**Background**

We build handling equipment and sell it through dealers to small warehouses. They want one driverless pallet stacker, a self-driving truck with lifting forks, for night moves between floor and rack. We plan 200 a year. Our works welds, machines and assembles. Suppliers nearby offer forging, castings, mouldings, extrusions, sheet work, gears, rubber, composites, electronics and hydraulics.

**Goals**

- Lift 1,400 kg, centred 600 mm from the fork heels, until the forks' upper faces stand 3,000 mm above the floor, within 30 s.
- Travel at 1.3 m/s empty and 1.0 m/s laden.
- Work 8 h on one charge, from 48 V.
- One technician changes the battery without lifting it.
- With the power dead, the load can be lowered and the truck towed away.
- Works cost below €28,000, and tooling for the whole truck below €80,000.

**Constraints**

- Pallets are 800 × 1,200 mm to EN 13698-1, entered from the 800 mm side. The two openings are 227.5 mm wide, 145 mm apart, 100 mm high and open to the floor. Pallets stand in single rows, 60 mm apart.
- Doorways are 1,200 mm wide and 2,500 mm high.
- Turning radius is at most 1,600 mm.
- The empty truck weighs at most 1,000 kg, for mezzanine floors.
- Floors are indoor, dry and level, with short ramps and crests of up to 4 %. Air is at 5 to 35 °C.
- People share the aisles: ISO 3691-4 applies, with detection of persons in both directions of travel.
- Our charging dock gives 48 V and 60 A. It touches the truck's right side, seen from the end away from the forks, 300 mm above the floor.

## Design

**Where the legs go**

The load decides the layout. A counterbalanced truck carries it about 0.8 m ahead of its front axle. That is 1,120 kg m, and with the truck's own centre 0.6 m behind the axle it needs 1,870 kg before any margin. The limit is 1,000 kg. Legs outside the pallet solve that, but two legs don't fit into gaps of 60 mm. The openings reach the floor, so I run the legs inside them and let hollow forks nest over the legs.

Everything now has to share 100 mm of height. The legs stand 18 mm off the floor and end at 78. The forks are channels with their tops at 90. A 4 % crest rises 1,150/4 × 0.04 = 11.5 mm between the axles, so 18 is enough with a new drive tyre.

The load axle lies 1,150 mm behind the drive wheel, and the load's centre falls 55 mm short of it. The load rollers therefore carry 1,333 kg of the payload. Each leg takes 6.54 kN, which at the mast, 755 mm away, makes 4.94 kN m. Two 120 × 12 plates on 10 mm cheeks give 59,000 mm³ and 84 MPa; the truck's own weight adds to that. Each plate is one piece with the cross member, so no weld lies across the leg where it bends most.

Four 80 mm rollers sit in pairs on rockers. My mass budget is 740 kg, but adding up the plates gives nearer 840, so I use the heavier figure for loads. Even with the whole truck standing on the rollers, each sees (1,333 + 840)/4 = 543 kg against its 700.

**Three metres through a 2.5 m door**

A single mast would be over 3 m tall. Two stages with chains at 2:1 need a stroke of only 1,500 mm and fold to 2,210.

The lift force is (2 × (1,400 + 126) + 118) × 9.81 = 31.1 kN, for payload, carriage and inner mast. One central ram would put 4 kN m of bending into the middle of the inner mast's head. Two 40 mm rams push just in front of the rails, at 12.4 MPa; the relief valve opens at 16. A 2.2 kW pump at 80 % efficiency raises them at 57 mm/s laden.

Each chain pulls 7.5 kN, and BL444 leaf chain breaks at 44.5. The load hangs 868 mm behind the chains. That puts 5.96 kN m into each 120 × 50 × 12 channel, or 81 MPa, and about 13 kN on each carriage roller against 45.

The mast is a separate weldment. Eight M16 screws hold it to the bulkhead, and ribs carry the upper pull down to the legs.

The forks are bent from 10 mm S355, with bars inside their lower edges, and see about 88 MPa ahead of the heels. Their noses taper in two directions and have rounded edges. Built from plate they would be all seam, so I have them investment-cast and welded on.

**One wheel to drive and steer**

Two fixed driven wheels can't turn this truck, because the load rollers' axles are fixed too and one pair would have to slide. So one 254 mm wheel drives and steers through ±110°.

If the motor turned with the wheel, its cables would twist through 220°. I stand it still on the shelf, with the gearbox turning below it on a slewing bearing and an Oldham coupling between them.

- **Traction:** the rated 113 N m gives 890 N at the tyre. Rolling takes about 440 N laden. A 4 % ramp takes 880 more, which lies within the 2.5 kN peak but not within the steady rating, so ramps must be short.
- **Steering:** the tyre carries at most 785 kg. Turning on the spot takes 7.7 kN × 0.6 × 26.5 mm = 122 N m. Motor, 35:1 gearbox and 105:30 gears give 140.
- **Braking:** 12 N m × 21.3 / 0.127 m = 2.0 kN, which needs 342 kg on the tyre at a grip of 0.6. The castors must not rob it, so they are sprung and shimmed to 600 N each. I estimate 390 kg left on the tyre in an empty forks-first stop, still to be tested.

**Seeing people, and finding the way**

Two corner scanners look out 113 mm above the floor, through slots in skirt and guards. They hang from the chassis, so a knocked bumper doesn't tilt them. A narrow wedge before the skirt stays unseen, and a pressure-sensitive edge standing 40 mm out covers it.

The third scanner sits between the legs. I estimate that it sees 80° to each side with the forks 150 to 260 mm up, but only 29° with them right down. So the truck travels at that height and creeps otherwise. A carried pallet's skids hang 100 mm below the forks' tops, so laden it keeps to the upper half of that range, where they clear the beam at 145 mm. A two-channel switch on the mast confirms that the forks are raised no more than 260.

The navigation lidar tops a post at 2,265 mm and clears the lowered mast. At travel height the inner mast rises 75 to 130 mm and shades about 72° to each side of straight back. The truck then locates itself by the rest.

**Plates, covers and tools**

At 200 a year the frame is laser-cut S355, bent where that saves a seam, and MAG-welded. Outlines, holes and threads cost no tooling. Only the drive shelf needs milled registers.

A steel injection tool for a front cover 950 mm wide would eat the whole tooling sum. Front cover and deck are therefore vacuum-formed ABS, which asks for draft, large radii and sloped steps. The small head cover and screen housing are moulded in aluminium tools. Flat panels are folded sheet.

Motors, gearbox, bearings, rams, power pack, battery, drivers, computers and sensors are bought.

**Leads, hoses, assembly and service**

Two DN6 hoses reach the rams in bends of 80 mm; they allow 75. The carriage's 6 mm lead runs over its own 130 mm pulley, and a spring keeps it taut. Lidar, camera and speaker leads run inside the post.

1. Weld and coat chassis, masts and carriage.
2. Fit rollers and castors, then the steering gearmotor from above, the drive unit from below and the traction motor from above.
3. Bolt on the outer mast, stand in the rams, lower in the inner mast with its carriage, and hang the chains.
4. Fit power pack, controllers, battery and electronics tray.
5. Fit post, bumper, corner scanners and covers.

The 58 kg battery slides out to the left on acetal strips, onto a trolley. A catch stops it after 100 mm until the latch is unscrewed from the bulkhead. The brake's hand lever is behind the front cover, the lowering knob behind the right panel, and the towing eyes are in the ribs.

**Against the brief**

Two changes named below are not yet in the model: it still has the 100 Ah battery, and it lacks the steering motor's shaft end for a hand crank.

- **Load and height:** height is met, and so is the load in a static lift, at 12.4 MPa of the pump's 14. The top sensor stops the forks at 3,070 mm. I estimate that the tips sink 28 mm under full load. The heels' weld toes are the point to watch, at an estimated 115 MPa; they are ground, and need a fatigue test.
- **Lift time:** to be tested. The sum gives 1,500/57 = 26 s, which leaves 4 s for friction in the mast and for slowing at both ends.
- **Speed:** met, 1.5 m/s empty and 1.2 laden, against 1.3 and 1.0. The motor's 3,000 rpm would give 1.87, and rolling laden takes 440 N of the rated 890.
- **Eight hours:** missed with a reserve, and the mean draw is still to be tested. 4,800 Wh at a mean 550 W lasts 8.7 h, but only 7.9 with a tenth held back. Before release, the battery must go from 100 Ah to 120, which with that tenth held back lasts 8 h at a mean of up to 120 × 48 × 0.9/8 = 648 W. There is hardly room for a larger case, so whether it fits, and what it weighs, must still be checked.
- **Battery change:** met with the 58 kg battery, which at a friction of 0.3 slides at a pull of 171 N. The pull must be worked out again for the 120 Ah one.
- **Dead truck:** lowering is met, once the right panel is off. Towing is missed, and still to be tested: the brake opens by hand behind the front cover, but a wheel left turned must be swung straight against its gearmotor, and there is no hand drive for that. Before release, the steering motor needs a shaft end on top for a hand crank, which takes 122/(35 × 3.5) = 1 N m plus friction. The encoder sits on that end, so the shaft must pass through it, and a motor built that way has still to be found.
- **Pallets:** the forks fit, with 10 mm over them but only 15 at their outer sides. The noses narrow to 76 mm to lead in. Whether the truck steers that closely is to be tested.
- **Doorway:** met, 1,052 mm wide and at most 2,330 high with the forks at travel height.
- **Turning radius:** met, 1,433 mm to the bumper's corner.
- **Mass:** met at 740 kg, and still at 840; to be weighed.
- **Ramps and crests:** clearance is met with a new drive tyre, by 6.5 mm under the legs and 4.5 under lowered forks; tyre wear and bending of the legs eat into that. The castors' shims provide for 10 mm of wear, which alone takes 5 midway between the axles. Before release, the tyre's wear limit must be worked out together with the bending. Motor heating on ramps is to be tested.
- **Air temperature:** to be tested. A fan and an aluminium plate under the drivers serve it.
- **Dock:** met for side, height and current; the plates are centred 300 mm up and stay dead until docked. They lie 32.5 mm inside the side guards, and I have yet to ask whether the dock reaches that far.
- **ISO 3691-4:** to be tested. Scanners face both directions of travel, but whether 29° to each side is enough for creeping with the forks down must be worked out. The narrow track is the price of legs inside the pallet: with a full load at the top, a side slope of about 7 % would tip the truck. It lifts high only on level floor, at creep speed. A two-channel tilt sensor on the bulkhead, with its own input on the safety controller, bars lifting high, and driving with the forks high, on a slope; its limit has to come from a tilt test.
- **Cost:** not costed; works cost and tooling must both be added up from suppliers' prices before release. Laser-cut frames, formed covers, aluminium moulds and bought drives serve it.

design.py (build123d, millimetres) builds the pieces and their assembly, and ends with product, the parts list, where each made piece names the folder of its shop programs. Its other words: bodies: what moves as one, the first standing still; joins: how the copies of a body hold; joints: a tree, each at 0 in the pose drawn; stops: copies that meet at the end of a range; couples: gears, screws, belts and cables; rolls: how it runs on the floor; cables: drawn only; order: each copy with the way it comes from, and how far; show: about six seconds of the product at work; along: threaded on before the wire is fixed; carries: the load of its use; yearly: how many are made in a year; spec: the ratings, loads, sizes and flows of such a product; drives: what moves each axis; tools: tool points with their payload; unit: two parts of one bought reducer or screw; tolerances: datums, sizes and fits that matter, by piece. Part 1 of 5:

FILE: design.py
"""Autonomous pallet stacker, 1400 kg to 3000 mm. x across, y from the front cover to the fork tips, z up."""

import math
from collections import defaultdict
from contextlib import contextmanager
from functools import cache, partial

from build123d import *


# ---- Housing
HALF = 950 / 2
DEPTH = 345
CORNER_R = 80
SHOULDER, SLOPE = 1116, 11  # the deck rises to the rear
CREST_H, CREST_FOOT, CREST_TOP, CREST_R = 20, 200, 165, 20
COVER_D, COVER_T, COVER_EDGE_R, COVER_DRAFT = 95, 3, 14, 2
RECESS, RAMP = 3, 18  # the wings' depth, and the slope of their edges, as formed sheet takes no sharp step
WINGS = [(66, 792), (93, 637), (152, 637), (374, 1200)]
WING_SEAM_R, WING_SEAM_D, WING_SEAM_OFF, WING_SEAM_BEND = 3, 1.5, 4, 5
FACET_Z, FACET_ANGLE, FACET_DEPTH = (335, 880), 53, 3
STRIP_W, STRIP_Z, STRIP_R = 26, (268, 676), 6
LAMP_X, LAMP_Y, LAMP_Z, LAMP_H, LAMP_R = 372, 70, 237, 22, 9
SHIELD = [(75, 803), (191, 1102), (162, 1124), (142, 1124), (122, 1106)]
SHIELD_T, SHIELD_R, SHIELD_BEVEL = 5, 8, 2
STOP_Z, BUTTON_HOLE, BUTTON_NUT_HOLE = 1051, 22.3, 44  # IEC 60947-5-1, 22 mm
DECK_T, CREST_T, DECK_L = 3, 3.3, 354  # 4 mm sheet, which thins most beside the crest
DECK_SCREWS = [(446, 145), (446, 295)]
DECK_STOP, DECK_KEY, DECK_BUTTONS = (338, 205), (-340, 135), [(330, 145), (395, 145)]
KEY_NOTCH = (3.2, 13)  # IEC 60947-5-1, keeps the key switch from turning
DECK_LEDGE, DECK_WINDOWS = (295, 102), [(312, 413, 112, 168), (320, 356, 182, 228)]
DECK_HATCH, DECK_HATCH_D = (0, 170), 110
PANEL_T, PANEL_RETURN, SEAM = 1.5, 25, 1
PANEL_SCREWS = [(114, 260), (114, 660), (114, 1090), (320, 260), (320, 1090)]
VENT_W, VENT_L, VENT_PITCH, VENTS, VENT_Z = 6, 120, 14, 8, 780
COVER_BRACKET_Z, COVER_BRACKET_H, COVER_BRACKET_T, COVER_BRACKET_X = (430, 925), 40, 3, (350, 385)
DIFFUSER_T, DIFFUSER_LIP = 5, 6
CHANNEL_T, CHANNEL_W, CHANNEL_D, CHANNEL_FOOT = 1.5, 48, 18, 16

# ---- Base
FLOOR_GAP, BUMPER_T, BUMPER_X, BUMPER_Y, BUMPER_R = 44, 6, 515, (-30, 128), 60
BUMPER_TOP = FLOOR_GAP + BUMPER_T
BUMPER_WAIST = -8  # between the scanners it stays behind the safety edge
SKIRT_TOP, SKIRT_T, BAND_TOP, BAND_T = 163, 4, 212, 3
NICHE_X, NICHE_Y = 380, 93
SKIRT_ARM, SKIRT_ARM_TOP, SKIRT_END = NICHE_X + 18, 84, 176  # from here on the skirt is low, and slides out under the scanner
SKIRT_SCREWS, SKIRT_SHIM = [(114, 67), (160, 67)], (8.1, 14, 2)  # the packs take up the scatter of both weldments
EDGE_HALF, EDGE_Z, EDGE_D, EDGE_RAIL = 370, (52, 76), 40, 12  # the safety edge
EDGE_SCREWS, EDGE_LEAD, EDGE_LEAD_Z, EDGE_HOLE = (100, 300), 340, 66, 16
ROOF_Z, ROOF_T, ROOF_END = 155, 5, 150
SCANNER, SCANNER_D, SCANNER_H, SCANNER_EYE, SCANNER_EYE_H, SCANNER_LID = (448, 16), 84, 26, 54, 28, 12
SCANNER_BOLT_R, SCANNER_TURN, SCANNER_PLUG = 30, 135, (58, 15)  # the plug, in the blind quarter, points into the niche
SCANNER_SHIM = (5.1, 10, 2)  # a pack at each of its three screws levels the beam
SCAN_Z = ROOF_Z - SCANNER_SHIM[2] - SCANNER_H - SCANNER_EYE_H / 2
SCAN_HALF = SCANNER_EYE_H / 2 + 5  # the window, and 1 degree of tilt at the guards
SCAN_GAP = (SCAN_Z - SCAN_HALF, SCAN_Z + SCAN_HALF)  # skirt, side frames and side guards are open to the beam
SCAN_SLOT = [(298, SCAN_GAP[0]), (298, 124), (345, 147), (NICHE_X + 5, 147), (NICHE_X + 5, SCAN_GAP[0])]
GUARD_X, GUARD_Y, GUARD_Z, GUARD_T, GUARD_TAB, GUARD_SEAM = 526, (214, 304), (FLOOR_GAP, 160), 3, 34, 2
GUARD_SCREW_Y, GUARD_SCREW_Z = (GUARD_Y[0] - 20, GUARD_Y[1] + 20), (72, 147)
SIDE_SCREW_Y, BAND_SCREW_Z = (114, 324), 188
CHARGE_Y, CHARGE_Z, CHARGE_L, CHARGE_H, CHARGE_T, CHARGE_PITCH = 219, 300, 140, 60, 20, 120
CHARGE_BOSS = (32, 18)

# ---- Screen, post and head
SCREEN_V, SCREEN_TOP_V, SCREEN_H = (52, 243), 222, 145  # on the deck's crest
SCREEN_HALF, SCREEN_TOP_HALF, SCREEN_TILT, SCREEN_R = 148, 125, 41, 10
DISPLAY_W, DISPLAY_H, DISPLAY_UP = 203, 138, 104
DISPLAY_T, DISPLAY_PLAY, DISPLAY_PLUG, DISPLAY_LEAD_D, VESA = 22, 0.5, (0, -20), 20, 75  # VESA 75
SHELL_T, DISPLAY_DRAFT = 3, 1.5
ANTENNA_X, ANTENNA_D, ANTENNA_H = 100, 30, 7
ANTENNA_STUD, ANTENNA_HOLE = 12, 12.5  # M12 x 1
POST_HALF, POST_Y, POST_BEVEL, POST_T, POST_Z = 65, 247, 18, 2, (1095, 2164)
SPINE_T, SPINE_FLANGE = 4, 34
POST_SCREW_Y, POST_SCREW_Z = 314, (1350, 1700, 2050)
SPINE_SCREWS = [(35, 1124), (35, 1180)]
SPEAKER_Z, SPEAKER_W, SPEAKER_H, SPEAKER_T, SPEAKER_PITCH = 1738, 74, 80, 10, 60
HEAD_Z, HEAD_HALF, HEAD_TOP_HALF, HEAD_Y, HEAD_TOP_Y, HEAD_R = (2118, 2222), 91, 82, 165, 174, 5
HEAD_WINDOW = (100, 16)  # in its lower edge, before the camera
HEAD_PLATE_T, HEAD_PLATE_HALF, HEAD_PLATE_Y = 5, 82, 190
HEAD_SCREWS, HEAD_BOLT = [(71, 218), (71, 300)], (40, 2192)
LIDAR_Y, LIDAR_D, LIDAR_TOP, LIDAR_BASE, LIDAR_BASE_H, LIDAR_CIRCLE = 270, 57, 2265, 64, 50, 44
HEAD_LEAD = (50, LIDAR_Y)
CAMERA_TILT, CAMERA_NOTCH = 45, (48, 234)  # the head camera looks forward and down through a notch in the head plate
CAMERA_BRACKET_T, CAMERA_FOOT, CAMERA_FOOT_SCREW = 4, (66, 192, 215), (57, 200)  # the foot's half width, front edge and bend
CAMERA_W, CAMERA_H, CAMERA_L, CAMERA_PITCH, CAMERA_LENS = 90, 28, 40, 70, (16, 13)
CAMERA_PLUG = 18

# ---- Chassis
BULKHEAD_T, BULKHEAD_Z = 8, (30, 1180)
WALL_Y = DEPTH - BULKHEAD_T
FRAME_T, FRAME_Y, FRAME_WINDOW = 6, COVER_D + 2, (131, 361, 950)
FRAME_OUT = HALF - PANEL_T
FRAME_IN = FRAME_OUT - FRAME_T
SHELF_Z, SHELF_T, SHELF_NOSE = 346, 15, (150, 40)
SHELF_TOP = SHELF_Z + SHELF_T
RIB_X, RIB_T, RIB_TOP, RIB_KNEE, RIB_TIP = 350, 10, 1110, 260, 60
RIB_EYES = [(465, 300, 110), (447, 520, 90), (425, 730, 60)]  # y, z, diameter: for towing and lashing; the lowest gives access to the travel height switch
BOX_W, BOX_H, BOX_T, BOX_Z = 100, 60, 12, 18  # the legs are boxes of two plates and their cheeks
BOX_TOP = BOX_Z + BOX_H
CROSS_Y, CROSS_R, LEG_FLARE = (405, 495), 55, (22, 570, 200)  # toward the cross member each leg flares by 22 a side, from y 570 on, in a radius of 200
LEG_NECK, LEG_WINDOW = 1110, (56, 960, 1160)  # from the neck on, the cheeks have the leg's full depth
LEDGE_W, LEDGE_L, LEDGE_T = 40, 190, 6
LEDGE_PITCH = DECK_SCREWS[1][1] - DECK_SCREWS[0][1]
HATCH_X, HATCH_Z, HATCH_LAP, HATCH_T = 120, (400, 620), 22, 2
HATCH_SCREWS = [(HATCH_X + 11, HATCH_Z[0] + 10), (HATCH_X + 11, HATCH_Z[1] - 10)]
FAN, FAN_T, FAN_PITCH, FAN_Z = 80, 25, 71.5, 520
GROMMET_HOLE, GROMMET_BORE, LEAD_HOLE, LEAD_BORE = 30, 24, 12, 7
PLUG_HOLE = 20  # passes an M12 plug; its grommet is split
REAR_LEADS, STRAP, STRAP_T = [(180, 962), (307, 962), (-100, 962)], (-300, 70), 3
HOSE_X, HOSE_Y, HOSE_Z, HOSE_SLOT = (160, 188), 240, 228, (62, 30)
HOSE_D, HOSE_R, ELBOW_D, ELBOW_L = 13, 80, 16, 24  # EN 857 2SC DN6, least bend radius 75

# ---- Wheels
STEER_Y, WHEELBASE = 175, 1150
AXLE_Y = STEER_Y + WHEELBASE
WHEEL_R, WHEEL_W, WHEEL_BOLT_R, WHEEL_WEB = 254 / 2, 75, 38, (-32, -20)
CASTOR, CASTOR_H, CASTOR_R, CASTOR_TRAIL, CASTOR_PLATE_T = (335, 215), 190, 125 / 2, 35, 8
CASTOR_HOLES = [(x, y) for x in (-62, 62) for y in (-35, 35)]
CASTOR_PLATE, CASTOR_SHIM_T, CASTOR_SHIMS = (150, 96), 2, 5  # shimmed to 600 N a castor; a leaf comes out for every 2 that the drive tyre wears
SEAT_T, SEAT_W, SEAT_X, SEAT_Z = 10, 150, 215, CASTOR_H + CASTOR_SHIMS * CASTOR_SHIM_T
ROLLER_R, ROLLER_W, ROLLER_PITCH = 40, 70, 110
CHEEK_T, CHEEK_NOSE, LEG_END = 10, 115, AXLE_Y - 105
LEG_HALF = BOX_W / 2 + CHEEK_T
ROCKER_T, ROCKER_H, SHIM_T, ROLLER_FLOAT = 10, 44, 1.5, 1
ROCKER_STOP_W, ROCKER_STOP_T, ROCKER_STOP_UP = 25, 12, 25  # a bar between the cheeks, so far above the pivot
ROLLER_PIN_D, ROLLER_PIN_PLAY, PIVOT_D, PLAY = 20, 0.02, 25, 0.04  # axles and pivots push out by hand
AXLE_KEEPER, ROLLER_SPACER = (4, 40), (21, 25, 41.6)  # ISO 8752, through rocker and axle; a tube between the inner rings
BUSH_D, BUSH_FLANGE, BUSH_WALL, PIVOT_SHIM = 28, 35, 1.5, (PIVOT_D, 35, 1)  # ISO 3547
ROCKER_IN = (ROLLER_W + ROLLER_FLOAT) / 2 + SHIM_T
AXLE_HALF, AXLE_KEEPER_X = ROCKER_IN + ROCKER_T + 1, ROCKER_IN + ROCKER_T / 2
PIVOT_GROOVE_X = LEG_HALF + 0.5
PIVOT_HALF = PIVOT_GROOVE_X + 4.5
CIRCLIPS = {25: (1.2, 23.9, 1.3, 3, 4.4), 30: (1.5, 28.6, 1.6, 3.5, 5)}  # DIN 471: thickness, groove, its width, ring, lug
BEARINGS, SEAT_FIT, JOURNAL_FIT = {6204: (20, 47, 14), 6306: (30, 72, 19)}, 0.025, 0.01  # seats N7; the mast rollers' journals k6

# ---- Drive and steering
MODULE, RING_TEETH, PINION_TEETH, SENSOR_TEETH, BACKLASH = 2.5, 105, 30, 21, 0.15
PINION_X = MODULE * (RING_TEETH + PINION_TEETH) / 2
SENSOR_R, SENSOR_ANGLE = MODULE * (RING_TEETH + SENSOR_TEETH) / 2, 39 * 360 / RING_TEETH
RING_Z, RING_H, RING_BORE, RACE_D, RING_IN_R, RING_OUT_R = 316, 27, 150, 202, 88, 115
RING_SPIGOT, RING_PLAY = (RACE_D - 0.2, 2), 0.1  # the race is centred in a register under the shelf
RING_IN_ANGLES = [22.5 + 45 * k for k in range(8)]
RING_OUT_ANGLES = (70, 110, 160, 200, 250, 290)
GEAR_FLANGE_T, GEAR_CASE_Z, LAY_X, LUG_R = 12, 262, 80, 150
FIRST_STAGE, BEVEL_STAGE, STEER_GEARBOX, STEER_RANGE = 3.55, 6, 35, 110
MOTOR_FLANGE, MOTOR_PILOT, MOTOR_BOLT_R, MOTOR_D, MOTOR_L, MOTOR_SHAFT, MOTOR_FLANGE_T = 130, 110, 72.5, 126, 185, 22, 12
BRAKE_L, ENCODER_L = 46, 28
RELEASE_YOKE, RELEASE_Z, RELEASE_L = (4, 14), 30, 125  # the brake's hand release
COUPLING_D, COUPLING_Z, COUPLING_HUB, COUPLING_DISC, COUPLING_TENON = 53, 309, 16, 14, (12, 6)
STEER_FLANGE, STEER_PILOT, STEER_BOLT_R, STEER_FLANGE_T, STEER_CASE_L, STEER_MOTOR, STEER_MOTOR_L = 90, 60, 50, 10, 95, 60, 135
PINION_Z, PINION_W, PINION_BORE, KEY_W, KEY_L, KEYWAY = 319, 24, 20, 6, 20, 12.8  # DIN 6885
END_WASHER, ANGLE_SENSOR_L = (6.6, 28, 4), 44
SENSOR_GEAR_Z, SENSOR_GEAR_W, SENSOR_HUB, SENSOR_HUB_L, SENSOR_SHAFT, SENSOR_HOLE, SENSOR_BOLT_R = 320, 14, 24, 14, 8, 60, 37
SENSOR_PIN = (3, SENSOR_HUB)  # ISO 8752, through hub and shaft
LIMIT_R, LIMIT_ANGLES = 143, (82 - STEER_RANGE, 98 + STEER_RANGE)  # the lug reaches a sensor 2 degrees past the range
STOP_R, STOP_ANGLES, STOP_D, STOP_L = 147, (72 - STEER_RANGE, 108 + STEER_RANGE), 22, 40  # and a post 8 degrees past it

# ---- Mast
MAST_X, MAST_TOP = 640 / 2, 2210
MAST_Y, RAIL_D, RAIL_W, RAIL_T, RAIL_GAP = 455, 120, 50, 12, 4
MAST_BACK, TRACK_Y = MAST_Y + RAIL_D, MAST_Y + RAIL_D / 2
INNER_X = MAST_X - RAIL_W - RAIL_GAP
CARRIAGE_X = INNER_X - RAIL_W - RAIL_GAP
PLATE_T, TIE_H, TIE_HALF, EAR_L, MAST_EAR_T = 20, 92, 340, 190, 12
FOOT_TOP, TIE_Y = BOX_TOP + PLATE_T, DEPTH + PLATE_T
TIE_Z, TIE_BOLT_X = (BOX_TOP, 1020), ((140, 260), (140, 308))  # the upper tie pulls, so its bolts stand near the ribs
FOOT_BOLTS = [(x, 455) for x in (-105, -45, 45, 105)]  # into the cross member
TIE_WINDOW = (220, 52)
CROSSBAR_T, CROSSBAR_Z = 15, (2171, 2206)
CROSSBAR = [(255, CROSSBAR_Z[0]), (305, 2146), (305, MAST_TOP - TIE_H), (350, MAST_TOP - TIE_H), (350, MAST_TOP), (275, MAST_TOP), (260, CROSSBAR_Z[1])]
RAM_X, RAM_Y, RAM_D, TUBE_D, TUBE_TOP, STROKE = 258, 402, 40, 55, 2005, 1500
RAM_FOOT_D, RAM_TIP_D, RAM_PORT = 36, 20, 46
RAM_LUG, RAM_LUG_T, RAM_LUG_H, RAM_LUG_PLAY = (298, 430), 8, 40, 6  # an upright slot leaves the load to the ram's foot
BRACKET_X, BRACKET_Z = 342, 1971
ANCHOR_Z = 1160
FLAG_X, FLAG_Z, FLAG_T = (248, 278), (118, 268), 12  # the inner mast's flag stands clear of both rails
LIMIT_SIZE, LIMIT_GAP, LIMIT_SLOT = (40, 12, 26), 2, 4  # sensors of 4 mm range; their slots set the gap to the flag
LIMIT_SCREW_X, LIMIT_PITCH, LIMIT_PAD = 305, 17, (25, 36)
LIMIT_Z, TRAVEL_Z = FLAG_Z[1] + STROKE - 10, FLAG_Z[0] + 130  # the flag meets one 10 before the rams end, and leaves the other at a lift of 130
INNER_Z, TOP_T = (110, 2180), 20
MAST_ROLLER_Z = (160, 660)
BOTTOM_TIE_T, BOTTOM_TIE_Z, BOTTOM_SCREW_X, BOTTOM_SCREW_Z = 10, (112, 165), 232, (124, 144)
FLAG_Y = MAST_Y - BOTTOM_TIE_T
YOKE_W, YOKE_T, YOKE_GAP, YOKE_Z, BLOCK_L, BLOCK_H = 70, 12, 45, 2020, 58, 25
YOKE_Y = RAM_Y - YOKE_GAP / 2
SHEAVE_Z, SHEAVE_PITCH_R, SHEAVE_R, SHEAVE_BORE, CAP_D, CAP_T, CAP_SCREW_R = 2105, 53, 55, 64, 62, 4, 22
SHEAVE_W, SHEAVE_SPACER = 42, (30, 42, 4)  # with a shim pack on each side it has 1 of end play
SHEAVE_PIN_D, SHEAVE_PIN_PLAY, SHEAVE_PIN_L = 30, 0.02, YOKE_GAP + 2 * YOKE_T
CHAIN_H, CHAIN_W, CHAIN_GROOVE, CHAIN_FLARE = 12, 23, 25, (1.5, 4)  # BL444 leaf chain, ISO 4347
LEAD_D, PULLEY, PULLEY_PITCH_R, PULLEY_R, PULLEY_W = 6, (438, 2100), 65, 72, 16  # the carriage's lead has its own pulley, behind the post
HANGER_T, HANGER_X, KEEPER_R, KEEPER_ANGLES = 10, -10, 78, (35, 145)
TENSIONER_Z, TENSIONER_CLAMP, TENSIONER_T = (760, 1000), (865, 890), 3
STUB_SPIGOT, STUB_COLLAR, STUB_D, STUB_SEAT, STUB_END = (25, 10), (44, 11), 30, 22, 4
STUB_SHIM = (STUB_D, 42, 1)  # a pack on each side of a roller; leaves change sides to set the side play
MAST_ROLLER_D, MAST_ROLLER_W = RAIL_D - 2 * RAIL_T - 0.6, 29.7

# ---- Carriage and forks
FORK_X, FORK_W, FORK_H, FORK_T, FORK_R, FORK_L, FORK_TOP, FORK_TAPER = 195, 180, 70, 10, 15, 1200, 90, (160, 16)
FORK_LEAD, FORK_WINDOW = (25, 55), (84, 200)
TIP_L, TIP_T, TIP_FRONT = 150, 8, 10
TIP_SECTIONS = [(0, FORK_W, FORK_TOP, FORK_R + FORK_T), (120, 108, 76, 18), (TIP_L, 76, 71, 15)]  # y, width, top, radius of its edges
STIFFENER_T, STIFFENER_H, STIFFENER_L, STIFFENER_DROP = 12, 30, 600, 4
HEEL_T, HEEL_L, HEEL_Z, HEEL_TIP = 25, 70, (145, 300), 12  # the pallet stands against the heels
CONDUIT_D, CONDUIT_T, CONDUIT_Y = 8, 1.5, (150, 980)
BACK_Y, BACK_HALF, BACK_TOP, BACK_NOTCH, BACK_WINDOW = MAST_BACK + 5, 320, 670, (68, 185), (175, 375, 620)
FORK_Y = BACK_Y + PLATE_T
CARRIAGE_T, CARRIAGE_ROLLER_Z, HORN_Y = 15, (160, 620), 432
CHEEK_WINDOW = (130, 56, 505)  # length, width, height of its middle
BEAM_Z, BEAM_HALF, BEAM_Y, BEAM_TONGUE = 330, 220, (384, 452), 30
LEAD_CLAMP, LEAD_CLAMP_PITCH, LEAD_CLAMP_GAP = (34, 30, 13), 20, 0.6  # DIN 3015-1, group 1: one shell, and the gap that its screws close
FORK_CAMERA_Z, HUB, FLAP, FORK_LEADS = 222, (0, 305), (FORK_X, 150), (72, 215)
HUB_SIZE, HUB_PORTS = (130, 36, 26), [(x, 0) for x in (-52, -26, 0, 26, 52)]
FLAP_SIZE, FLAP_PITCH, FLAP_LEAD, PHOTOCELL_Z = (130, 80, HEEL_L + 15), 112, -35, 50
REAR_SCANNER_TURN = -90  # its blind quarter faces the bulkhead
REAR_SCANNER, WIRE, WIRE_Y, WIRE_PITCH = (0, 527), (-70, 408), 428, 76
SCANNER_SEAT, SCANNER_SEAT_T, SCANNER_SEAT_HOLES = (146, 96), 5, [(-62, -37), (62, -37), (-52, 37), (52, 37)]  # it goes on one way only
PAD_X, PAD_D = CARRIAGE_X - 8, 20

# ---- Supply and control
BATTERY_X, BATTERY_Y, BATTERY_H, BATTERY_TRAY_T = (-455, -165), (137, 329), 520, 3
SLIDE_L, SLIDE_W, SLIDE_T, SLIDE_SINK = 280, 30, 6, 0.5
BATTERY_TOP = SHELF_TOP + BATTERY_TRAY_T + SLIDE_T + BATTERY_H
BATTERY_GRIP_Z, BATTERY_EYE_X, BATTERY_CATCH = 560, (-435, -185), 100  # it slides out so far, and the latch stops it
SLIDE_Y, SLIDE_SCREW_X = (165, 305), (-420, -255)
BATTERY_SCREWS = [(x, y) for x in SLIDE_SCREW_X for y in SLIDE_Y]
LATCH_X, LATCH_Y, LATCH_Z, LATCH_T = (-400, -300), 305, BATTERY_TOP + 28, 4
PUMP, PUMP_Z, PUMP_BRACKET_T, PUMP_NECK, PUMP_BLOCK = (345, 245), 625, 8, 110, (170, 120, 70)
PUMP_HOLES = [(x, y) for x in (-72, 72) for y in (-45, 45)]
CONTROL_X, CONTROL_Z, CONTROL_T = (-150, 265), (650, 938), 6
CONTROL_SCREWS = [(x, z) for x in (CONTROL_X[0] + 12, CONTROL_X[1] - 12) for z in (CONTROL_Z[0] + 12, CONTROL_Z[1] - 12)]
TRAY_Z, TRAY_T, TRAY_HALF, TRAY_Y, TRAY_LIP, MOUNT_H, MOUNT_STUD = 1000, 2, 460, (110, 330), 16, 20, 18
EAR_T, EAR_W, PORT_H = 3, 14, 10
POWER_UNITS = {  # centre x, z on the controller plate; width, length, height; terminals
    "Traction driver": ((-40, 740), (160, 130, 55), [(-55, 45), (55, 45), (-55, -45), (0, -45), (55, -45), (0, 45)]),
    "Steering driver": ((160, 740), (100, 130, 45), [(-30, 45), (30, 45), (-30, -45), (0, -45), (30, -45)]),
    "Precharge relay": ((-112, 870), (30, 60, 40), [(0, 20), (0, -20), (0, 0)]),
    "Main fuse": ((-47, 870), (30, 110, 35), [(0, 42), (0, -42), (-8, 14), (8, 14), (8, -14)]),
    "Main contactor": ((20, 870), (44, 76, 55), [(0, 25), (0, -25), (12, 0)]),
    "Converter": ((100, 870), (56, 96, 35), [(-14, 30), (14, 30), (14, -30), (-14, -30)]),
    "Pump controller": ((196, 870), (76, 110, 50), [(-22, 40), (-22, -40), (22, 40), (22, -40), (0, 0)]),
}
WALL_UNITS = {  # the same, on the bulkhead
    "Isolator": ((425, 920), (40, 76, 55), [(0, 25), (0, -25)]),
    "Charge contactor": ((-215, 943), (44, 76, 55), [(-11, 25), (11, 25), (0, -20)]),
    "Tilt sensor": ((60, 961), (60, 34, 25), [(0, 9)]),  # on the welded chassis, as the tray's rubber mounts give
}
ISOLATOR_KNOB, ISOLATOR_HOLE = 36, 38  # it looks out behind the right panel, outside the mast and its rib
TRAY_UNITS = {  # centre x, y on the tray; width, length, height; sockets along the front
    "Navigation computer": ((-300, 258), (190, 120, 55), 7),
    "Safety controller": ((-70, 258), (190, 100, 60), 25),
    "Ethernet switch": ((262, 258), (120, 80, 32), 6),
    "Wireless client": ((392, 258), (60, 70, 28), 1),
}
RADIO_SOCKETS = [(-18, -10), (18, -20)]
BOARD_T, STANDOFF_D, IO_STANDOFF = 1.6, 4.2, 10
IO_BOARD, IO_BOARD_SIZE, IO_HOLE_INSET = (115, 255), (130, 90), 5
IO_HOLES = [(sx * (IO_BOARD_SIZE[0] / 2 - IO_HOLE_INSET), sy * (IO_BOARD_SIZE[1] / 2 - IO_HOLE_INSET)) for sx in (-1, 1) for sy in (-1, 1)]
IO_PLUGS = {  # centre of each plug on the board
    "supply": (-45, 37), "CAN": (-18, 37), "panel": (6, 37), "height limit": (27, 37), "pressure": (45, 37),
    "strip": (-44, -37), "lamps": (-22, -37), "fan": (0, -37), "valve": (22, -37), "charge": (44, -37),
}
LIGHT_BOARD_SIZE, LIGHT_HOLES, LIGHT_PLUG, LIGHT_STANDOFF = (400, 24), (-180, -60, 60, 180), (194, 0), 8

# ---- Screws: head diameter and height, socket; pitch; clearance hole
CAP = {3: (5.5, 3, 2.5), 4: (7, 4, 3), 5: (8.5, 5, 4), 6: (10, 6, 5), 8: (13, 8, 6), 10: (16, 10, 8), 16: (24, 16, 14)}
BUTTON = {4: (7.6, 2.2, 2.5), 5: (9.5, 2.75, 3), 6: (10.5, 3.3, 4), 8: (14, 4.4, 5)}
SUNK = {5: (11.2, 3.1, 3), 6: (13.44, 3.72, 4)}
WELD_NUT, CLINCH_NUT = (10.5, 0.8, 14, 6.5), (8.7, 0.9, 11, 4)  # M8 DIN 929, and M6: pilot, its length, width, height
WASHER, NUTS = (6.4, 12, 1.6), {4: (7, 3.2, 5), 6: (10, 5.2, 7), 12: (18, 10.8, 10.8)}  # nuts: flats, height, height with the nylon ring
PITCH = {3: 0.5, 4: 0.7, 5: 0.8, 6: 1, 8: 1.25, 10: 1.5, 12: 1.75, 16: 2}
CLEAR = {3: 3.4, 4: 4.5, 5: 5.5, 6: 6.6, 8: 9, 10: 11, 12: 13.5, 16: 17.5}

X, Y, Z = Vector(1, 0, 0), Vector(0, 1, 0), Vector(0, 0, 1)
CUT = Mode.SUBTRACT
DECK = Plane((0, 0, SHOULDER), X, Z.rotate(Axis.X, SLOPE))


# ---------------------------------------------------------------- Sketching aids
def tan(degrees):
    return math.tan(math.radians(degrees))


def polar(r, degrees, centre=(0, 0)):
    return centre[0] + r * math.cos(math.radians(degrees)), centre[1] + r * math.sin(math.radians(degrees))


def middle(span):
    return (span[0] + span[1]) / 2


def both(points):
    """The points and their mirror images; half an outline becomes a whole one."""
    return [*points, *((-u, v) for u, v in reversed(points))]


def around(centre, points):
    return [(centre[0] + u, centre[1] + v) for u, v in points]


def square(pitch):
    return [(u, v) for u in (-pitch / 2, pitch / 2) for v in (-pitch / 2, pitch / 2)]


def across(y):
    """Sketch plane (x, z) at y; it extrudes to the front."""
    return Plane.XZ.offset(-y)


def along(x):
    """Sketch plane (y, z) at x; it extrudes to the right."""
    return Plane.YZ.offset(x)


def level(z):
    return Plane.XY.offset(z)


def deck_z(y):
    """Height of the deck's underside."""
    return SHOULDER + y * tan(SLOPE)


def area(u0, u1, v0, v1, r=0, mode=Mode.ADD):
    with Locations(((u0 + u1) / 2, (v0 + v1) / 2)):
        if r:
            RectangleRounded(abs(u1 - u0), abs(v1 - v0), r, mode=mode)
        else:
            Rectangle(abs(u1 - u0), abs(v1 - v0), mode=mode)


def outline(points, mode=Mode.ADD):
    """A polygon in the open sketch; a third number rounds that corner."""
    turning = sum(a[0] * b[1] - a[1] * b[0] for a, b in zip(points, [*points[1:], points[0]]))
    with BuildSketch(mode=Mode.PRIVATE) as shape:
        Polygon(*(p[:2] for p in points[:: 1 if turning > 0 else -1]), align=None)
        for u, v, *radius in points:
            if any(radius):
                fillet(shape.vertices().sort_by_distance((u, v, 0))[0], radius[0])
    add(shape.sketch, mode=mode)


def rounded(points, r):
    return [(u, v, r) for u, v in points]


def holes(d, points):
    with Locations(*points):
        Circle(d / 2, mode=CUT)


def beside(before, point, after, by):
    """The corner of a path, moved to its left; and which way the path turns there."""
    first, second = (Vector(point) - Vector(before or point)), (Vector(after or point) - Vector(point))
    first, second = (first if before else second).normalized(), (second if after else first).normalized()
    shift = Z.cross(first + second) * (by / (1 + first.dot(second)))
    return point[0] + shift.X, point[1] + shift.Y, first.cross(second).Z


def bent(path, t, r):
    """Section of a bent sheet that lies to the left of the path, with inside radius r."""
    sides = [], []
    for before, point, after in zip([None, *path], path, [*path[1:], None]):
        u, v, turn = beside(before, point, after, t)
        sides[0].append((*point, (r + t * (turn > 0)) * (abs(turn) > 1e-6)))
        sides[1].insert(0, (u, v, (r + t * (turn < 0)) * (abs(turn) > 1e-6)))
    outline(sides[0] + sides[1])


def block(x0, x1, y0, y1, z0, z1, mode=Mode.ADD):
    with Locations(((x0 + x1) / 2, (y0 + y1) / 2, (z0 + z1) / 2)):
        Box(abs(x1 - x0), abs(y1 - y0), abs(z1 - z0), mode=mode)


def rod(d, start, way, length, mode=Mode.ADD):
    with Locations(Plane(start, z_dir=way).location):
        Cylinder(d / 2, length, align=(Align.CENTER, Align.CENTER, Align.MIN), mode=mode)


def bore(d, start, way, length):
    rod(d, start, way, length, CUT)


def blind_thread(size, start, way, depth):
    bore(size, start, way, depth)
    bore(size - PITCH[size], start, way, depth + 3 * PITCH[size])


def countersunk(size, start, way, length, mouth=None):
    """Clearance hole for an ISO 10642 screw."""
    head = (mouth or SUNK[size][0]) / 2
    bore(CLEAR[size], start, way, length)
    with Locations(Plane(start, z_dir=way).location):
        Cone(head, size / 2, head - size / 2, align=(Align.CENTER, Align.CENTER, Align.MIN), mode=CUT)


def spun(profile, mode=Mode.ADD):
    """Revolves the (r, z) profile about z."""
    with BuildSketch(Plane.XZ) as section:
        outline(profile)
    revolve(section.sketch, Axis.Z, mode=mode)


def flange(start, end, up, angle, t, r, shape):
    """Bends a flange toward `up` on the sheet's edge from start to end; shape is its (along, out) outline beyond the bend."""
    plane = Plane(start, Vector(end) - Vector(start), up)
    length, hinge = (Vector(end) - Vector(start)).length, Axis(plane.origin + plane.z_dir * (r + t), plane.x_dir)
    with BuildSketch(Plane(plane.origin, plane.x_dir, -plane.y_dir)) as edge:
        area(0, length, 0, t)
    revolve(edge.sketch, hinge, angle)
    with BuildSketch(plane) as flat:
        outline(shape)
    extrude(flat.sketch.rotate(hinge, angle), t, dir=plane.z_dir.rotate(Axis((0, 0, 0), plane.x_dir), angle))


def teeth(count):
    """Involute spur gear, 20 degrees, with a tooth on +x."""
    pitch_r = MODULE * count / 2
    base, root, tip = pitch_r * math.cos(math.radians(20)), pitch_r - 1.25 * MODULE, pitch_r + MODULE
    involute = lambda r: math.degrees(math.tan(a := math.acos(min(base / r, 1))) - a)
    half = lambda r: math.degrees((math.pi * MODULE - BACKLASH) / 4 / pitch_r) + involute(pitch_r) - involute(r)
    with BuildLine(mode=Mode.PRIVATE) as rim:
        for k in range(count):
            at = 360 * k / count
            for side in (-1, 1):
                ThreePointArc(*(polar(r, at + side * half(r)) for r in (root, pitch_r, tip)))
            Line(polar(tip, at - half(tip)), polar(tip, at + half(tip)))
            Line(polar(root, at + half(root)), polar(root, at + 360 / count - half(root)))
    make_face(rim.edges())


# ---------------------------------------------------------------- Covers
def crest(lift, more=0):
    """The deck's cross-section from right to left, raised by lift, and its middle by so much more."""
    shift = lift * math.tan(math.atan2(CREST_H, CREST_FOOT - CREST_TOP) / 2) + 4 * more
    right = [(HALF + 40, lift, 0), (CREST_FOOT + shift, lift, CREST_R - lift), (CREST_TOP + shift, CREST_H + lift + more, CREST_R + lift)]
    return [*right, *((-x, z, r) for x, z, r in reversed(right))]


def cover_side(inset, y):
    return HALF - inset + (y - COVER_D) * tan(COVER_DRAFT)


def cover_blank(inset, front, depth, bottom, rim_r):
    """Round corners, the deck's slope on top, and a round rim."""
    with BuildPart() as body:
        with BuildSketch(level(bottom)):
            outline([*both([(cover_side(inset, depth), depth)]), *rounded(both([(-cover_side(inset, front), front)]), CORNER_R - inset)])
        extrude(amount=SHOULDER)
        with BuildSketch(Plane(DECK.origin - DECK.y_dir * 50, X, -DECK.y_dir)):
            outline([*crest(-inset), (-HALF - 40, 300), (HALF + 40, 300)])
        extrude(amount=-DEPTH, mode=CUT)
        rim = [e for e in body.edges() if e.bounding_box().min.Z > SHOULDER - 10 and e.center().Y < depth - 1]
        upright = [e for f in body.faces() if abs(f.normal_at().Z) < 0.01 for e in f.edges()]
        fillet([e for e in rim if any(e.is_same(u) for u in upright)], rim_r - inset)
    return body.part


@cache
def wing_seam(side):
    """The seam's middle line (x, z), from under the shield, round one wing and out over the rim."""
    path = [beside(a, b, c, -WING_SEAM_OFF)[:2] for a, b, c in zip([None, *WINGS], WINGS, [*WINGS[1:], None])]
    path[0] = tuple(Vector(path[0]) * 1.1 - Vector(path[1]) * 0.1)[:2]
    with BuildLine(mode=Mode.PRIVATE) as line:
        FilletPolyline(*((side * x, z) for x, z in path), radius=WING_SEAM_BEND)
    return line.wire()


@cache
def cover_body(inset, depth, bottom):
    """The front cover as a solid, inset from its outer face; inset by the wall it is the forming tool."""
    ramp, spread, wings = 1 / tan(RAMP), inset * tan(RAMP / 2), both(WINGS)
    with BuildPart() as recess:  # the two wings and the shield's seat
        for y in (-1, COVER_EDGE_R / 2):
            with BuildSketch(across(inset + y)):
                outline([beside(a, b, c, y * ramp - spread)[:2] for a, b, c in zip([wings[-1], *wings], wings, [*wings[1:], wings[0]])])
        loft(ruled=True)
        add(cover_blank(inset, inset + RECESS, depth, bottom, COVER_EDGE_R - RECESS), mode=CUT)
    with BuildPart() as body:
        add(cover_blank(inset, inset, depth, bottom, COVER_EDGE_R))
        for side in () if inset else (-1, 1):
            path = across(WING_SEAM_D - WING_SEAM_R).location * wing_seam(side)
            with BuildSketch(Plane(path @ 0, (path % 0).cross(Y), path % 0)) as section:
                Circle(WING_SEAM_R)
            sweep(section.sketch, path, mode=CUT)
        add(recess.part, mode=CUT)
        # corner facets
        centre = Vector(cover_side(0, 0) - CORNER_R * tan(45 - COVER_DRAFT / 2), CORNER_R)
        floor, run = CORNER_R - inset - FACET_DEPTH, 10
        for sx in (-1, 1):
            out = Vector(sx * math.sin(math.radians(FACET_ANGLE)), -math.cos(math.radians(FACET_ANGLE)))
            with BuildSketch(Plane((sx * centre.X, centre.Y, 0), out, out.cross(Z))):
                low, high = FACET_Z[0] - spread, FACET_Z[1] + spread
                outline([(floor, low), (floor + run, low - run * ramp), (floor + run, high + run * ramp), (floor, high)])
            extrude(amount=CORNER_R / 2, both=True, mode=CUT)
    return body.part


@cache
def make_front_cover():
    with BuildPart() as cover:
        add(cover_body(0, COVER_D, BAND_TOP + SEAM))
        add(cover_body(COVER_T, COVER_D + 5, BAND_TOP - 5), mode=CUT)
        with BuildSketch(across(LAMP_Y)):
            area(-STRIP_W / 2, STRIP_W / 2, *STRIP_Z, STRIP_R)
            for sx in (-1, 1):
                area(sx * LAMP_X, sx * (HALF + 20), LAMP_Z - LAMP_H / 2, LAMP_Z + LAMP_H / 2, LAMP_R)
            with Locations((0, STOP_Z)):
                Circle(BUTTON_NUT_HOLE / 2)
        extrude(amount=LAMP_Y, mode=CUT)
    return cover.part


@cache
def make_shield():
    with BuildPart() as shield:
        with BuildSketch():
            outline(rounded(both(SHIELD), SHIELD_R))
        extrude(amount=SHIELD_T)
        chamfer(shield.edges().group_by(Axis.Z)[-1], SHIELD_BEVEL)
        bore(BUTTON_HOLE, (0, STOP_Z, 0), Z, SHIELD_T)
    return shield.part


DECK_NOTCH = (POST_Y - 3) / math.cos(math.radians(SLOPE))


@cache
def deck_plan():
    with BuildSketch() as plan:
        outline([*rounded(both([(-HALF, 3)]), CORNER_R), *rounded(both([(HALF, DECK_L), (POST_HALF + 2, DECK_L), (POST_HALF + 2, DECK_NOTCH)]), 5)])
        holes(BUTTON_HOLE, [*both([DECK_STOP]), DECK_KEY, *DECK_BUTTONS])
        area(DECK_KEY[0] - KEY_NOTCH[0] / 2, DECK_KEY[0] + KEY_NOTCH[0] / 2, DECK_KEY[1], DECK_KEY[1] + KEY_NOTCH[1], 1.5, CUT)
        holes(DECK_HATCH_D, [DECK_HATCH])
        holes(CLEAR[6], both(DECK_SCREWS))
    return plan.sketch


@cache
def make_deck():
    with BuildPart() as deck:
        with BuildSketch(across(DECK_L)):
            outline([*crest(0), *reversed(crest(DECK_T, CREST_T - DECK_T))])
        extrude(amount=DECK_L)
        extrude(deck_plan(), CREST_H + CREST_T, mode=Mode.INTERSECT)
    return deck.part


@cache
def make_band():
    out = FRAME_OUT + BAND_T
    with BuildPart() as band:
        with BuildSketch(level(SKIRT_TOP)):
            bent([(-out, WALL_Y + 5), (-out, 0), (out, 0), (out, WALL_Y + 5)], BAND_T, CORNER_R - BAND_T)
        extrude(amount=BAND_TOP - SKIRT_TOP)
        for y in SIDE_SCREW_Y:
            bore(CLEAR[6], (-out, y, BAND_SCREW_Z), X, 2 * out)
    return band.part


SKIRT_X = FRAME_IN - SKIRT_SHIM[2]
EDGE_HOLES = both([(x, middle(EDGE_Z)) for x in EDGE_SCREWS])


@cache
def make_skirt():
    """Bent back at both ends into a niche for the corner scanner, whose beam passes the front through the slot."""
    right = [(NICHE_X, 0), (NICHE_X, NICHE_Y), (SKIRT_X, NICHE_Y), (SKIRT_X, SKIRT_END)]
    with BuildPart() as skirt:
        with BuildSketch(level(BUMPER_TOP)):
            bent([*((-x, y) for x, y in reversed(right)), *right], SKIRT_T, SKIRT_T)
        extrude(amount=SKIRT_TOP - BUMPER_TOP)
        with BuildSketch(across(45)):
            for sx in (-1, 1):
                outline([(sx * x, z) for x, z in SCAN_SLOT])
        extrude(amount=45, mode=CUT)
        for x, z in EDGE_HOLES:
            bore(CLEAR[5], (x, 0, z), Y, SKIRT_T)
        bore(EDGE_HOLE, (EDGE_LEAD, 0, EDGE_LEAD_Z), Y, SKIRT_T)
        for sx in (-1, 1):
            block(sx * SKIRT_ARM, sx * HALF, 0, SKIRT_END, SKIRT_ARM_TOP, SKIRT_TOP, CUT)
        for y, z in SKIRT_SCREWS:
            bore(WELD_NUT[0], (-SKIRT_X, y, z), X, 2 * SKIRT_X)
    return skirt.part


@cache
def make_bumper_plate():
    inner = [(FRAME_IN - 20, BUMPER_Y[1], 5), (NICHE_X - 40, NICHE_Y + 10, 20), (NICHE_X - 80, 30, 20)]
    right = [(NICHE_X, BUMPER_WAIST, 10), (NICHE_X + 20, BUMPER_Y[0], 20), (BUMPER_X, BUMPER_Y[0], BUMPER_R), (BUMPER_X, BUMPER_Y[1], 15), *inner]
    with BuildPart() as plate:
        with BuildSketch(level(FLOOR_GAP)):
            outline([*right, *((-x, y, r) for x, y, r in reversed(right))])
        extrude(amount=BUMPER_T)
    return plate.part


SCANNER_HOLES = [polar(SCANNER_BOLT_R, a) for a in (0, 120, 240)]
SEAT_SCREWS = [polar(SCANNER_BOLT_R, REAR_SCANNER_TURN + a) for a in (0, 120, 240)]
ROOF_SCREWS = [polar(SCANNER_BOLT_R, SCANNER_TURN + a, SCANNER) for a in (0, 120, 240)]
ROOF_LEAD = polar(SCANNER_PLUG[0], SCANNER_TURN, SCANNER)


@cache
def make_scanner_roof():
    """Part of the chassis, so that a knock on the bumper leaves the scanner true; the lead rises beside it."""
    (x, y), r = SCANNER, SCANNER_D / 2 + 2
    with BuildPart() as roof:
        with BuildSketch():
            outline([(x - r, y - r, r - 4), (x + r, y - r, r - 4), (x + r, y + r, 20), (FRAME_OUT, FRAME_Y), (FRAME_IN, FRAME_Y), (FRAME_IN, ROOF_END),
                     (x - 20, ROOF_END, 10), (x - 20, y + r + 2, 10), (x - r, y + r - 22, 10)])
            holes(CLEAR[5], ROOF_SCREWS)
        extrude(amount=ROOF_T / 2, both=True)
    return roof.part


GUARD_HALF = (GUARD_Y[1] - GUARD_Y[0]) / 2


def guard_hat(low, high, screw_z):
    """A hat section about y = 0."""
    tab, half, t = FRAME_OUT + GUARD_T, GUARD_HALF, GUARD_T
    with BuildSketch(level(low)) as section:
        bent([(tab, -half - GUARD_TAB + t), (tab, -half), (GUARD_X, -half), (GUARD_X, half), (tab, half), (tab, half + GUARD_TAB - t)], t, t)
    extrude(section.sketch, high - low)
    for y in GUARD_SCREW_Y:
        bore(CLEAR[8], (FRAME_OUT, y - middle(GUARD_Y), screw_z), X, t)


@cache
def make_lower_side_guard():
    with BuildPart() as guard:
        guard_hat(GUARD_Z[0], SCAN_GAP[0], GUARD_SCREW_Z[0])
    return guard.part


@cache
def make_side_guard():
    """Above the beam, with a sloping lid whose cheeks close on the end walls in a seam."""
    t, reach, rise = GUARD_T, GUARD_X - FRAME_OUT - BAND_T - 4, BAND_TOP - GUARD_Z[1]
    lid, lean, length = GUARD_HALF - 2 * t, math.degrees(math.atan2(reach, rise)), math.hypot(reach, rise) - 2 * t
    out, up = X.rotate(Axis.Y, -lean), Z.rotate(Axis.Y, -lean)
    low, high = (Vector(GUARD_X - 2 * t, 0, GUARD_Z[1]) + out * (2 * t) + up * s for s in (GUARD_SEAM, length))
    edge, (corner, depth) = length - GUARD_SEAM, polar(reach - 2 * t, 90 - lean)
    with BuildPart() as guard:
        guard_hat(SCAN_GAP[1], GUARD_Z[1], GUARD_SCREW_Z[1])
        flange((GUARD_X, lid, GUARD_Z[1]), (GUARD_X, -lid, GUARD_Z[1]), -X, lean, t, t, [(0, 0), (2 * lid, 0), (2 * lid, length), (0, length)])
        flange(low + Y * lid, high + Y * lid, -out, 90, t, t, [(0, 0), (edge, 0), (corner, depth, 2)])
        flange(high - Y * lid, low - Y * lid, -out, 90, t, t, [(0, 0), (edge, 0), (edge - corner, depth, 2)])
    return guard.part


@cache
def make_right_panel():
    front, back = COVER_D + SEAM, DEPTH + PANEL_T
    with BuildPart() as panel:
        with BuildSketch(level(BAND_TOP + SEAM)):
            bent([(HALF, front), (HALF, back), (HALF - PANEL_RETURN, back)], PANEL_T, PANEL_T)
        extrude(amount=SHOULDER)
        with BuildSketch(along(HALF)):
            top = deck_z(back - 10) - SEAM
            outline([(front, deck_z(front) - SEAM), (back - 10, top), (back, top), (back, 2 * SHOULDER), (front, 2 * SHOULDER)])
        extrude(amount=-PANEL_RETURN, mode=CUT)
        with BuildSketch(along(HALF)):
            with Locations(*PANEL_SCREWS):
                Circle(CLEAR[6] / 2)
            with Locations(*((SIDE_SCREW_Y[0], z) for z in COVER_BRACKET_Z)):
                Circle(BUTTON[6][0] / 2 + 1.25)  # round the front cover's screws
            with Locations((CHARGE_Y, CHARGE_Z)):
                RectangleRounded(CHARGE_L + 2, CHARGE_H + 2, 5)
            with Locations((CHARGE_Y, VENT_Z)), GridLocations(0, VENT_PITCH, 1, VENTS):
                SlotOverall(VENT_L, VENT_W)
        extrude(amount=-PANEL_T, mode=CUT)
    return panel.part


@cache
def make_left_panel():
    with BuildPart() as panel:
        add(make_right_panel())
        mirror(about=Plane.YZ, mode=Mode.REPLACE)
    return panel.part


@cache
def make_rear_panel():
    with BuildPart() as panel:
        with BuildSketch(across(DEPTH + HATCH_T)):
            area(-HATCH_X - HATCH_LAP, HATCH_X + HATCH_LAP, HATCH_Z[0] - HATCH_LAP, HATCH_Z[1] + HATCH_LAP, 10)
            holes(CLEAR[6], both(HATCH_SCREWS))
            holes(CLEAR[4], around((0, FAN_Z), square(FAN_PITCH)))
            for k in range(-3, 4):  # finger guard over the fan
                with Locations((0, FAN_Z + 9 * k)):
                    SlotOverall(2 * math.sqrt(36**2 - (9 * k) ** 2), VENT_W, mode=CUT)
        extrude(amount=HATCH_T)
    return panel.part


@cache
def make_cover_bracket():
    (x0, x1), t = COVER_BRACKET_X, COVER_BRACKET_T
    with BuildPart() as bracket:
        with BuildSketch():
            bent([(x0, COVER_T), (x1, COVER_T), (FRAME_IN, COVER_T + FRAME_IN - x1), (FRAME_IN, FRAME_WINDOW[0] - 2)], t, t)
        extrude(amount=COVER_BRACKET_H / 2, both=True)
        bore(CLINCH_NUT[0], (FRAME_IN, SIDE_SCREW_Y[0], 0), -X, t)
    return bracket.part


@cache
def make_diffuser():
    """Its lip is bonded behind the cover, and its tongue fills the slot."""
    half = (STRIP_Z[1] - STRIP_Z[0]) / 2
    with BuildPart() as diffuser:
        with BuildSketch():
            RectangleRounded(2 * (half + DIFFUSER_LIP), STRIP_W + 2 * DIFFUSER_LIP, 8)
        extrude(amount=DIFFUSER_T - COVER_T)
        with BuildSketch():
            RectangleRounded(2 * half - 1, STRIP_W - 1, STRIP_R)
        extrude(amount=DIFFUSER_T)
    return diffuser.part


@cache
def make_light_channel():
    right = [(CHANNEL_W / 2, 0), (CHANNEL_W / 2, CHANNEL_D - CHANNEL_T), (CHANNEL_W / 2 + CHANNEL_FOOT, CHANNEL_D - CHANNEL_T)]
    with BuildPart() as channel:
        with BuildSketch(Plane.YZ):
            bent([*((-y, z) for y, z in reversed(right)), *right], CHANNEL_T, CHANNEL_T)
        extrude(amount=LIGHT_BOARD_SIZE[0] / 2 + 10, both=True)
        for x in LIGHT_HOLES:
            bore(STANDOFF_D, (x, 0, 0), Z, CHANNEL_T)
    return channel.part


# ---------------------------------------------------------------- Screen, post and head
SCREEN_FACE = Plane((0, SCREEN_V[0], 0), X, Z.rotate(Axis.X, 90 - SCREEN_TILT))
DISPLAY = SCREEN_FACE.shift_origin(SCREEN_FACE.origin + SCREEN_FACE.y_dir * DISPLAY_UP)

DISPLAY_SCREWS = around(DISPLAY_PLUG, square(VESA))
SCREEN_PEAK = SCREEN_V[0] + SCREEN_H * tan(SCREEN_TILT)
SCREEN_ROOF = Plane((0, SCREEN_PEAK, SCREEN_H), X, Z.rotate(Axis.X, -SLOPE))
ANTENNAS = both([(ANTENNA_X, (SCREEN_TOP_V - SCREEN_PEAK) / 2)])


def screen_body(inset, bottom):
    profile = [(SCREEN_V[1], 0), (SCREEN_TOP_V, SCREEN_H - (SCREEN_TOP_V - SCREEN_PEAK) * tan(SLOPE)), (SCREEN_PEAK, SCREEN_H), (SCREEN_V[0], 0)]
    front = both([(SCREEN_HALF, 0), (SCREEN_TOP_HALF, SCREEN_H + 1)])
    shrunk = lambda path: [beside(a, b, c, inset)[:2] for a, b, c in zip([path[-1], *path], path, [*path[1:], path[0]])]
    longer = lambda path: [tuple(Vector(path[0]) * 1.2 - Vector(path[1]) * 0.2)[:2], *path[1:3], tuple(Vector(path[3]) * 1.2 - Vector(path[2]) * 0.2)[:2]]
    with BuildPart() as body:
        with BuildSketch(Plane.YZ):
            outline(shrunk(longer(profile)))
        extrude(amount=2 * SCREEN_HALF, both=True)
        with BuildSketch(Plane.XZ):
            outline(shrunk(longer(front)))
        extrude(amount=-DECK_L, mode=Mode.INTERSECT)
        split(bisect_by=level(bottom))
        fillet([e for e in body.edges() if e.center().Z > bottom + 1], SCREEN_R - inset)
    return body.part


def display_pocket(wall):
    """The pocket, or its walls. It has none on top: there the cavity shuts on the core at 4 degrees, and the display's square case reaches through."""
    grow, slant = DISPLAY_PLAY + wall, 1 / tan(SCREEN_TILT - 4)
    with BuildPart() as body:
        for z in (1, -DISPLAY_T - wall):
            with BuildSketch(DISPLAY.offset(z)):
                half, low = DISPLAY_W / 2 + grow + (z + DISPLAY_T) * tan(DISPLAY_DRAFT), -DISPLAY_H / 2 - grow
                outline([*rounded(both([(-half, low)]), 1 + grow), *both([(half, DISPLAY_H / 2 + DISPLAY_PLAY + z * slant)])])
        loft(ruled=True)
    return body.part


@cache
def screen_shell():
    """The housing as moulded, and the same as a solid."""
    with BuildPart() as solid:
        add(screen_body(0, 0))
        add(display_pocket(0), mode=CUT)
    with BuildPart() as hollow:
        add(screen_body(SHELL_T, -1))
        add(display_pocket(SHELL_T), mode=CUT)
    with BuildPart() as shell:
        add(solid.part)
        add(hollow.part, mode=CUT)
        with BuildSketch(Plane(DISPLAY.from_local_coords((0, DISPLAY_H / 2 + DISPLAY_PLAY)), X, -DISPLAY.y_dir)):  # the opening's top edge is square
            outline(both([(DISPLAY_W / 2 + DISPLAY_PLAY + (z + DISPLAY_T) * tan(DISPLAY_DRAFT), z) for z in (-SHELL_T - 1, 1)]))
        extrude(amount=3 * SHELL_T, mode=CUT)
    return shell.part, solid.part


@cache
def make_screen_housing():
    with BuildPart() as housing:
        add(screen_shell()[0])
        for d, points in ((CLEAR[4], DISPLAY_SCREWS), (DISPLAY_LEAD_D, [DISPLAY_PLUG])):
            for u, v in points:
                bore(d, DISPLAY.from_local_coords((u, v, 0)), -DISPLAY.z_dir, DISPLAY_T + SHELL_T + 0.5)
        for u, v in ANTENNAS:
            bore(ANTENNA_HOLE, SCREEN_ROOF.from_local_coords((u, v, 0)), -SCREEN_ROOF.z_dir, SHELL_T + 0.5)
    return housing.part


@cache
def make_post_shell():
    right = [(POST_HALF - POST_BEVEL, POST_Y), (POST_HALF, POST_Y + POST_BEVEL), (POST_HALF, WALL_Y - 2)]
    bottom = deck_z(POST_Y) - 10
    with BuildPart() as shell:
        with BuildSketch(level(bottom)):
            bent([*((-x, y) for x, y in reversed(right)), *right], POST_T, POST_T)
        extrude(amount=POST_Z[1] - SEAM - bottom)
        for z in POST_SCREW_Z:
            bore(CLEAR[4], (-POST_HALF, POST_SCREW_Y, z), X, 2 * POST_HALF)
        for x, z in around((0, SPEAKER_Z), square(SPEAKER_PITCH)):
            bore(CLEAR[4], (x, POST_Y, z), Y, POST_T)
        bore(20, (0, POST_Y, SPEAKER_Z), Y, POST_T)
    return shell.part


@cache
def make_post_spine():
    half = POST_HALF - POST_T
    with BuildPart() as spine:
        with BuildSketch(level(POST_Z[0])):
            bent([(half, WALL_Y - SPINE_FLANGE), (half, WALL_Y), (-half, WALL_Y), (-half, WALL_Y - SPINE_FLANGE)], SPINE_T, SPINE_T)
        extrude(amount=POST_Z[1] - POST_Z[0])
        for z in POST_SCREW_Z:
            bore(4, (-half, POST_SCREW_Y, z), X, 2 * half)
        for x, z in both(SPINE_SCREWS):
            bore(CLEAR[6], (x, WALL_Y, z), -Y, SPINE_T)
    return spine.part


LIDAR_SCREWS = [polar(LIDAR_CIRCLE / 2, a, (0, LIDAR_Y)) for a in (90, 210, 330)]
HEAD_PLATE_TOP = POST_Z[1] + HEAD_PLATE_T


@cache
def make_head_plate():
    """Caps the post; its flange is bolted to the crossbar."""
    t, half = HEAD_PLATE_T, POST_HALF - POST_T
    r = 1.5 * t
    edge = WALL_Y - t - r
    with BuildPart() as plate:
        with BuildSketch(level(POST_Z[1])):
            outline(both([(HEAD_PLATE_HALF, HEAD_PLATE_Y), (HEAD_PLATE_HALF, edge - 12), (half, edge - 12), (half, edge)]))
            holes(CLEAR[4], LIDAR_SCREWS)
            area(-CAMERA_NOTCH[0], CAMERA_NOTCH[0], 0, CAMERA_NOTCH[1], 3, CUT)
            holes(4, both([CAMERA_FOOT_SCREW, *HEAD_SCREWS]))
            holes(PLUG_HOLE, both([HEAD_LEAD]))
        extrude(amount=t)
        rise = CROSSBAR_Z[1] - POST_Z[1] - t - r
        flange((-half, edge, POST_Z[1]), (half, edge, POST_Z[1]), Z, 90, t, r, [(0, 0), (2 * half, 0), (2 * half, rise), (0, rise)])
        for x, z in both([HEAD_BOLT]):
            bore(CLEAR[8], (x, WALL_Y, z), -Y, t)
    return plate.part


CAMERA_BEND = Pos(0, CAMERA_FOOT[2], HEAD_PLATE_TOP - CAMERA_BRACKET_T) * Rot(-CAMERA_TILT, 0, 0)
HEAD_CAMERA = CAMERA_BEND * Pos(0, CAMERA_H / 2 + 2, CAMERA_BRACKET_T) * Rot(0, 180, 0)
CAMERA_SCREWS = both([(CAMERA_PITCH / 2, 0)])


@cache
def make_camera_bracket():
    (half, front, bend), t, tab = CAMERA_FOOT, CAMERA_BRACKET_T, CAMERA_W / 2 - 1
    top, length = HEAD_PLATE_TOP + t, CAMERA_H - 2
    with BuildPart() as bracket:
        with BuildSketch(level(HEAD_PLATE_TOP)):
            outline(both([(half, front), (half, bend - 6), (tab, bend - 6), (tab, bend)]))
            holes(CLEAR[4], both([CAMERA_FOOT_SCREW]))
        extrude(amount=t)
        flange((tab, bend, top), (-tab, bend, top), -Z, CAMERA_TILT, t, t, [(0, 0), (2 * tab, 0), (2 * tab, length, 3), (0, length, 3)])
        for x, y in CAMERA_SCREWS:
            bore(4, (HEAD_CAMERA * Pos(x, y)).position, -Plane(HEAD_CAMERA).z_dir, t)
    return bracket.part


def head_body(inset, bottom):
    with BuildPart() as body:
        for z in (bottom, HEAD_Z[1] - inset):
            part = (z - HEAD_Z[0]) / (HEAD_Z[1] - HEAD_Z[0])
            half, back = HEAD_HALF + (HEAD_TOP_HALF - HEAD_HALF) * part - inset, WALL_Y - SEAM - (z - HEAD_Z[0]) * tan(4)
            with BuildSketch(level(z)):
                area(-half, half, HEAD_Y + (HEAD_TOP_Y - HEAD_Y) * part + inset, back - inset)
        loft(ruled=True)
        fillet([e for e in body.edges() if e.center().Z > bottom + 1], HEAD_R - inset)
    return body.part


@cache
def make_head_cover():
    with BuildPart() as cover:
        add(head_body(0, HEAD_Z[0]))
        add(head_body(SHELL_T, HEAD_Z[0] - 1), mode=CUT)
        with BuildSketch(across(WALL_Y)):  # open behind, round the post
            outline(both([(POST_HALF + 8, HEAD_Z[0] - 1), (POST_HALF + 1, CROSSBAR_Z[1] + 1)]))
        extrude(amount=15, mode=CUT)
        with BuildSketch(across(HEAD_Y)):
            half, top = HEAD_WINDOW[0] / 2, HEAD_Z[0] + HEAD_WINDOW[1]
            outline([*both([(-half - 3, HEAD_Z[0] - 1)]), *rounded(both([(half, top)]), HEAD_R)])
        extrude(amount=-2 * SHELL_T, mode=CUT)
        bore(LIDAR_D + 3, (0, LIDAR_Y, HEAD_Z[1]), -Z, SHELL_T)
        for x, y in both(HEAD_SCREWS):
            bore(CLEAR[4], (x, y, HEAD_Z[1]), -Z, SHELL_T)
    return cover.part


# ---------------------------------------------------------------- Chassis
STEER = (0, STEER_Y)
PINION = (PINION_X, STEER_Y)
ANGLE_SENSOR = polar(SENSOR_R, SENSOR_ANGLE, STEER)
TIE_BOLTS = [both([(x, z + TIE_H / 2) for x in places]) for z, places in zip(TIE_Z, TIE_BOLT_X)]
MOTOR_BOLTS = [polar(MOTOR_BOLT_R, 45 + 90 * k) for k in range(4)]
STEER_BOLTS = [polar(STEER_BOLT_R, 45 + 90 * k) for k in range(4)]
SENSOR_BOLTS = [polar(SENSOR_BOLT_R, 30 + 120 * k) for k in range(3)]
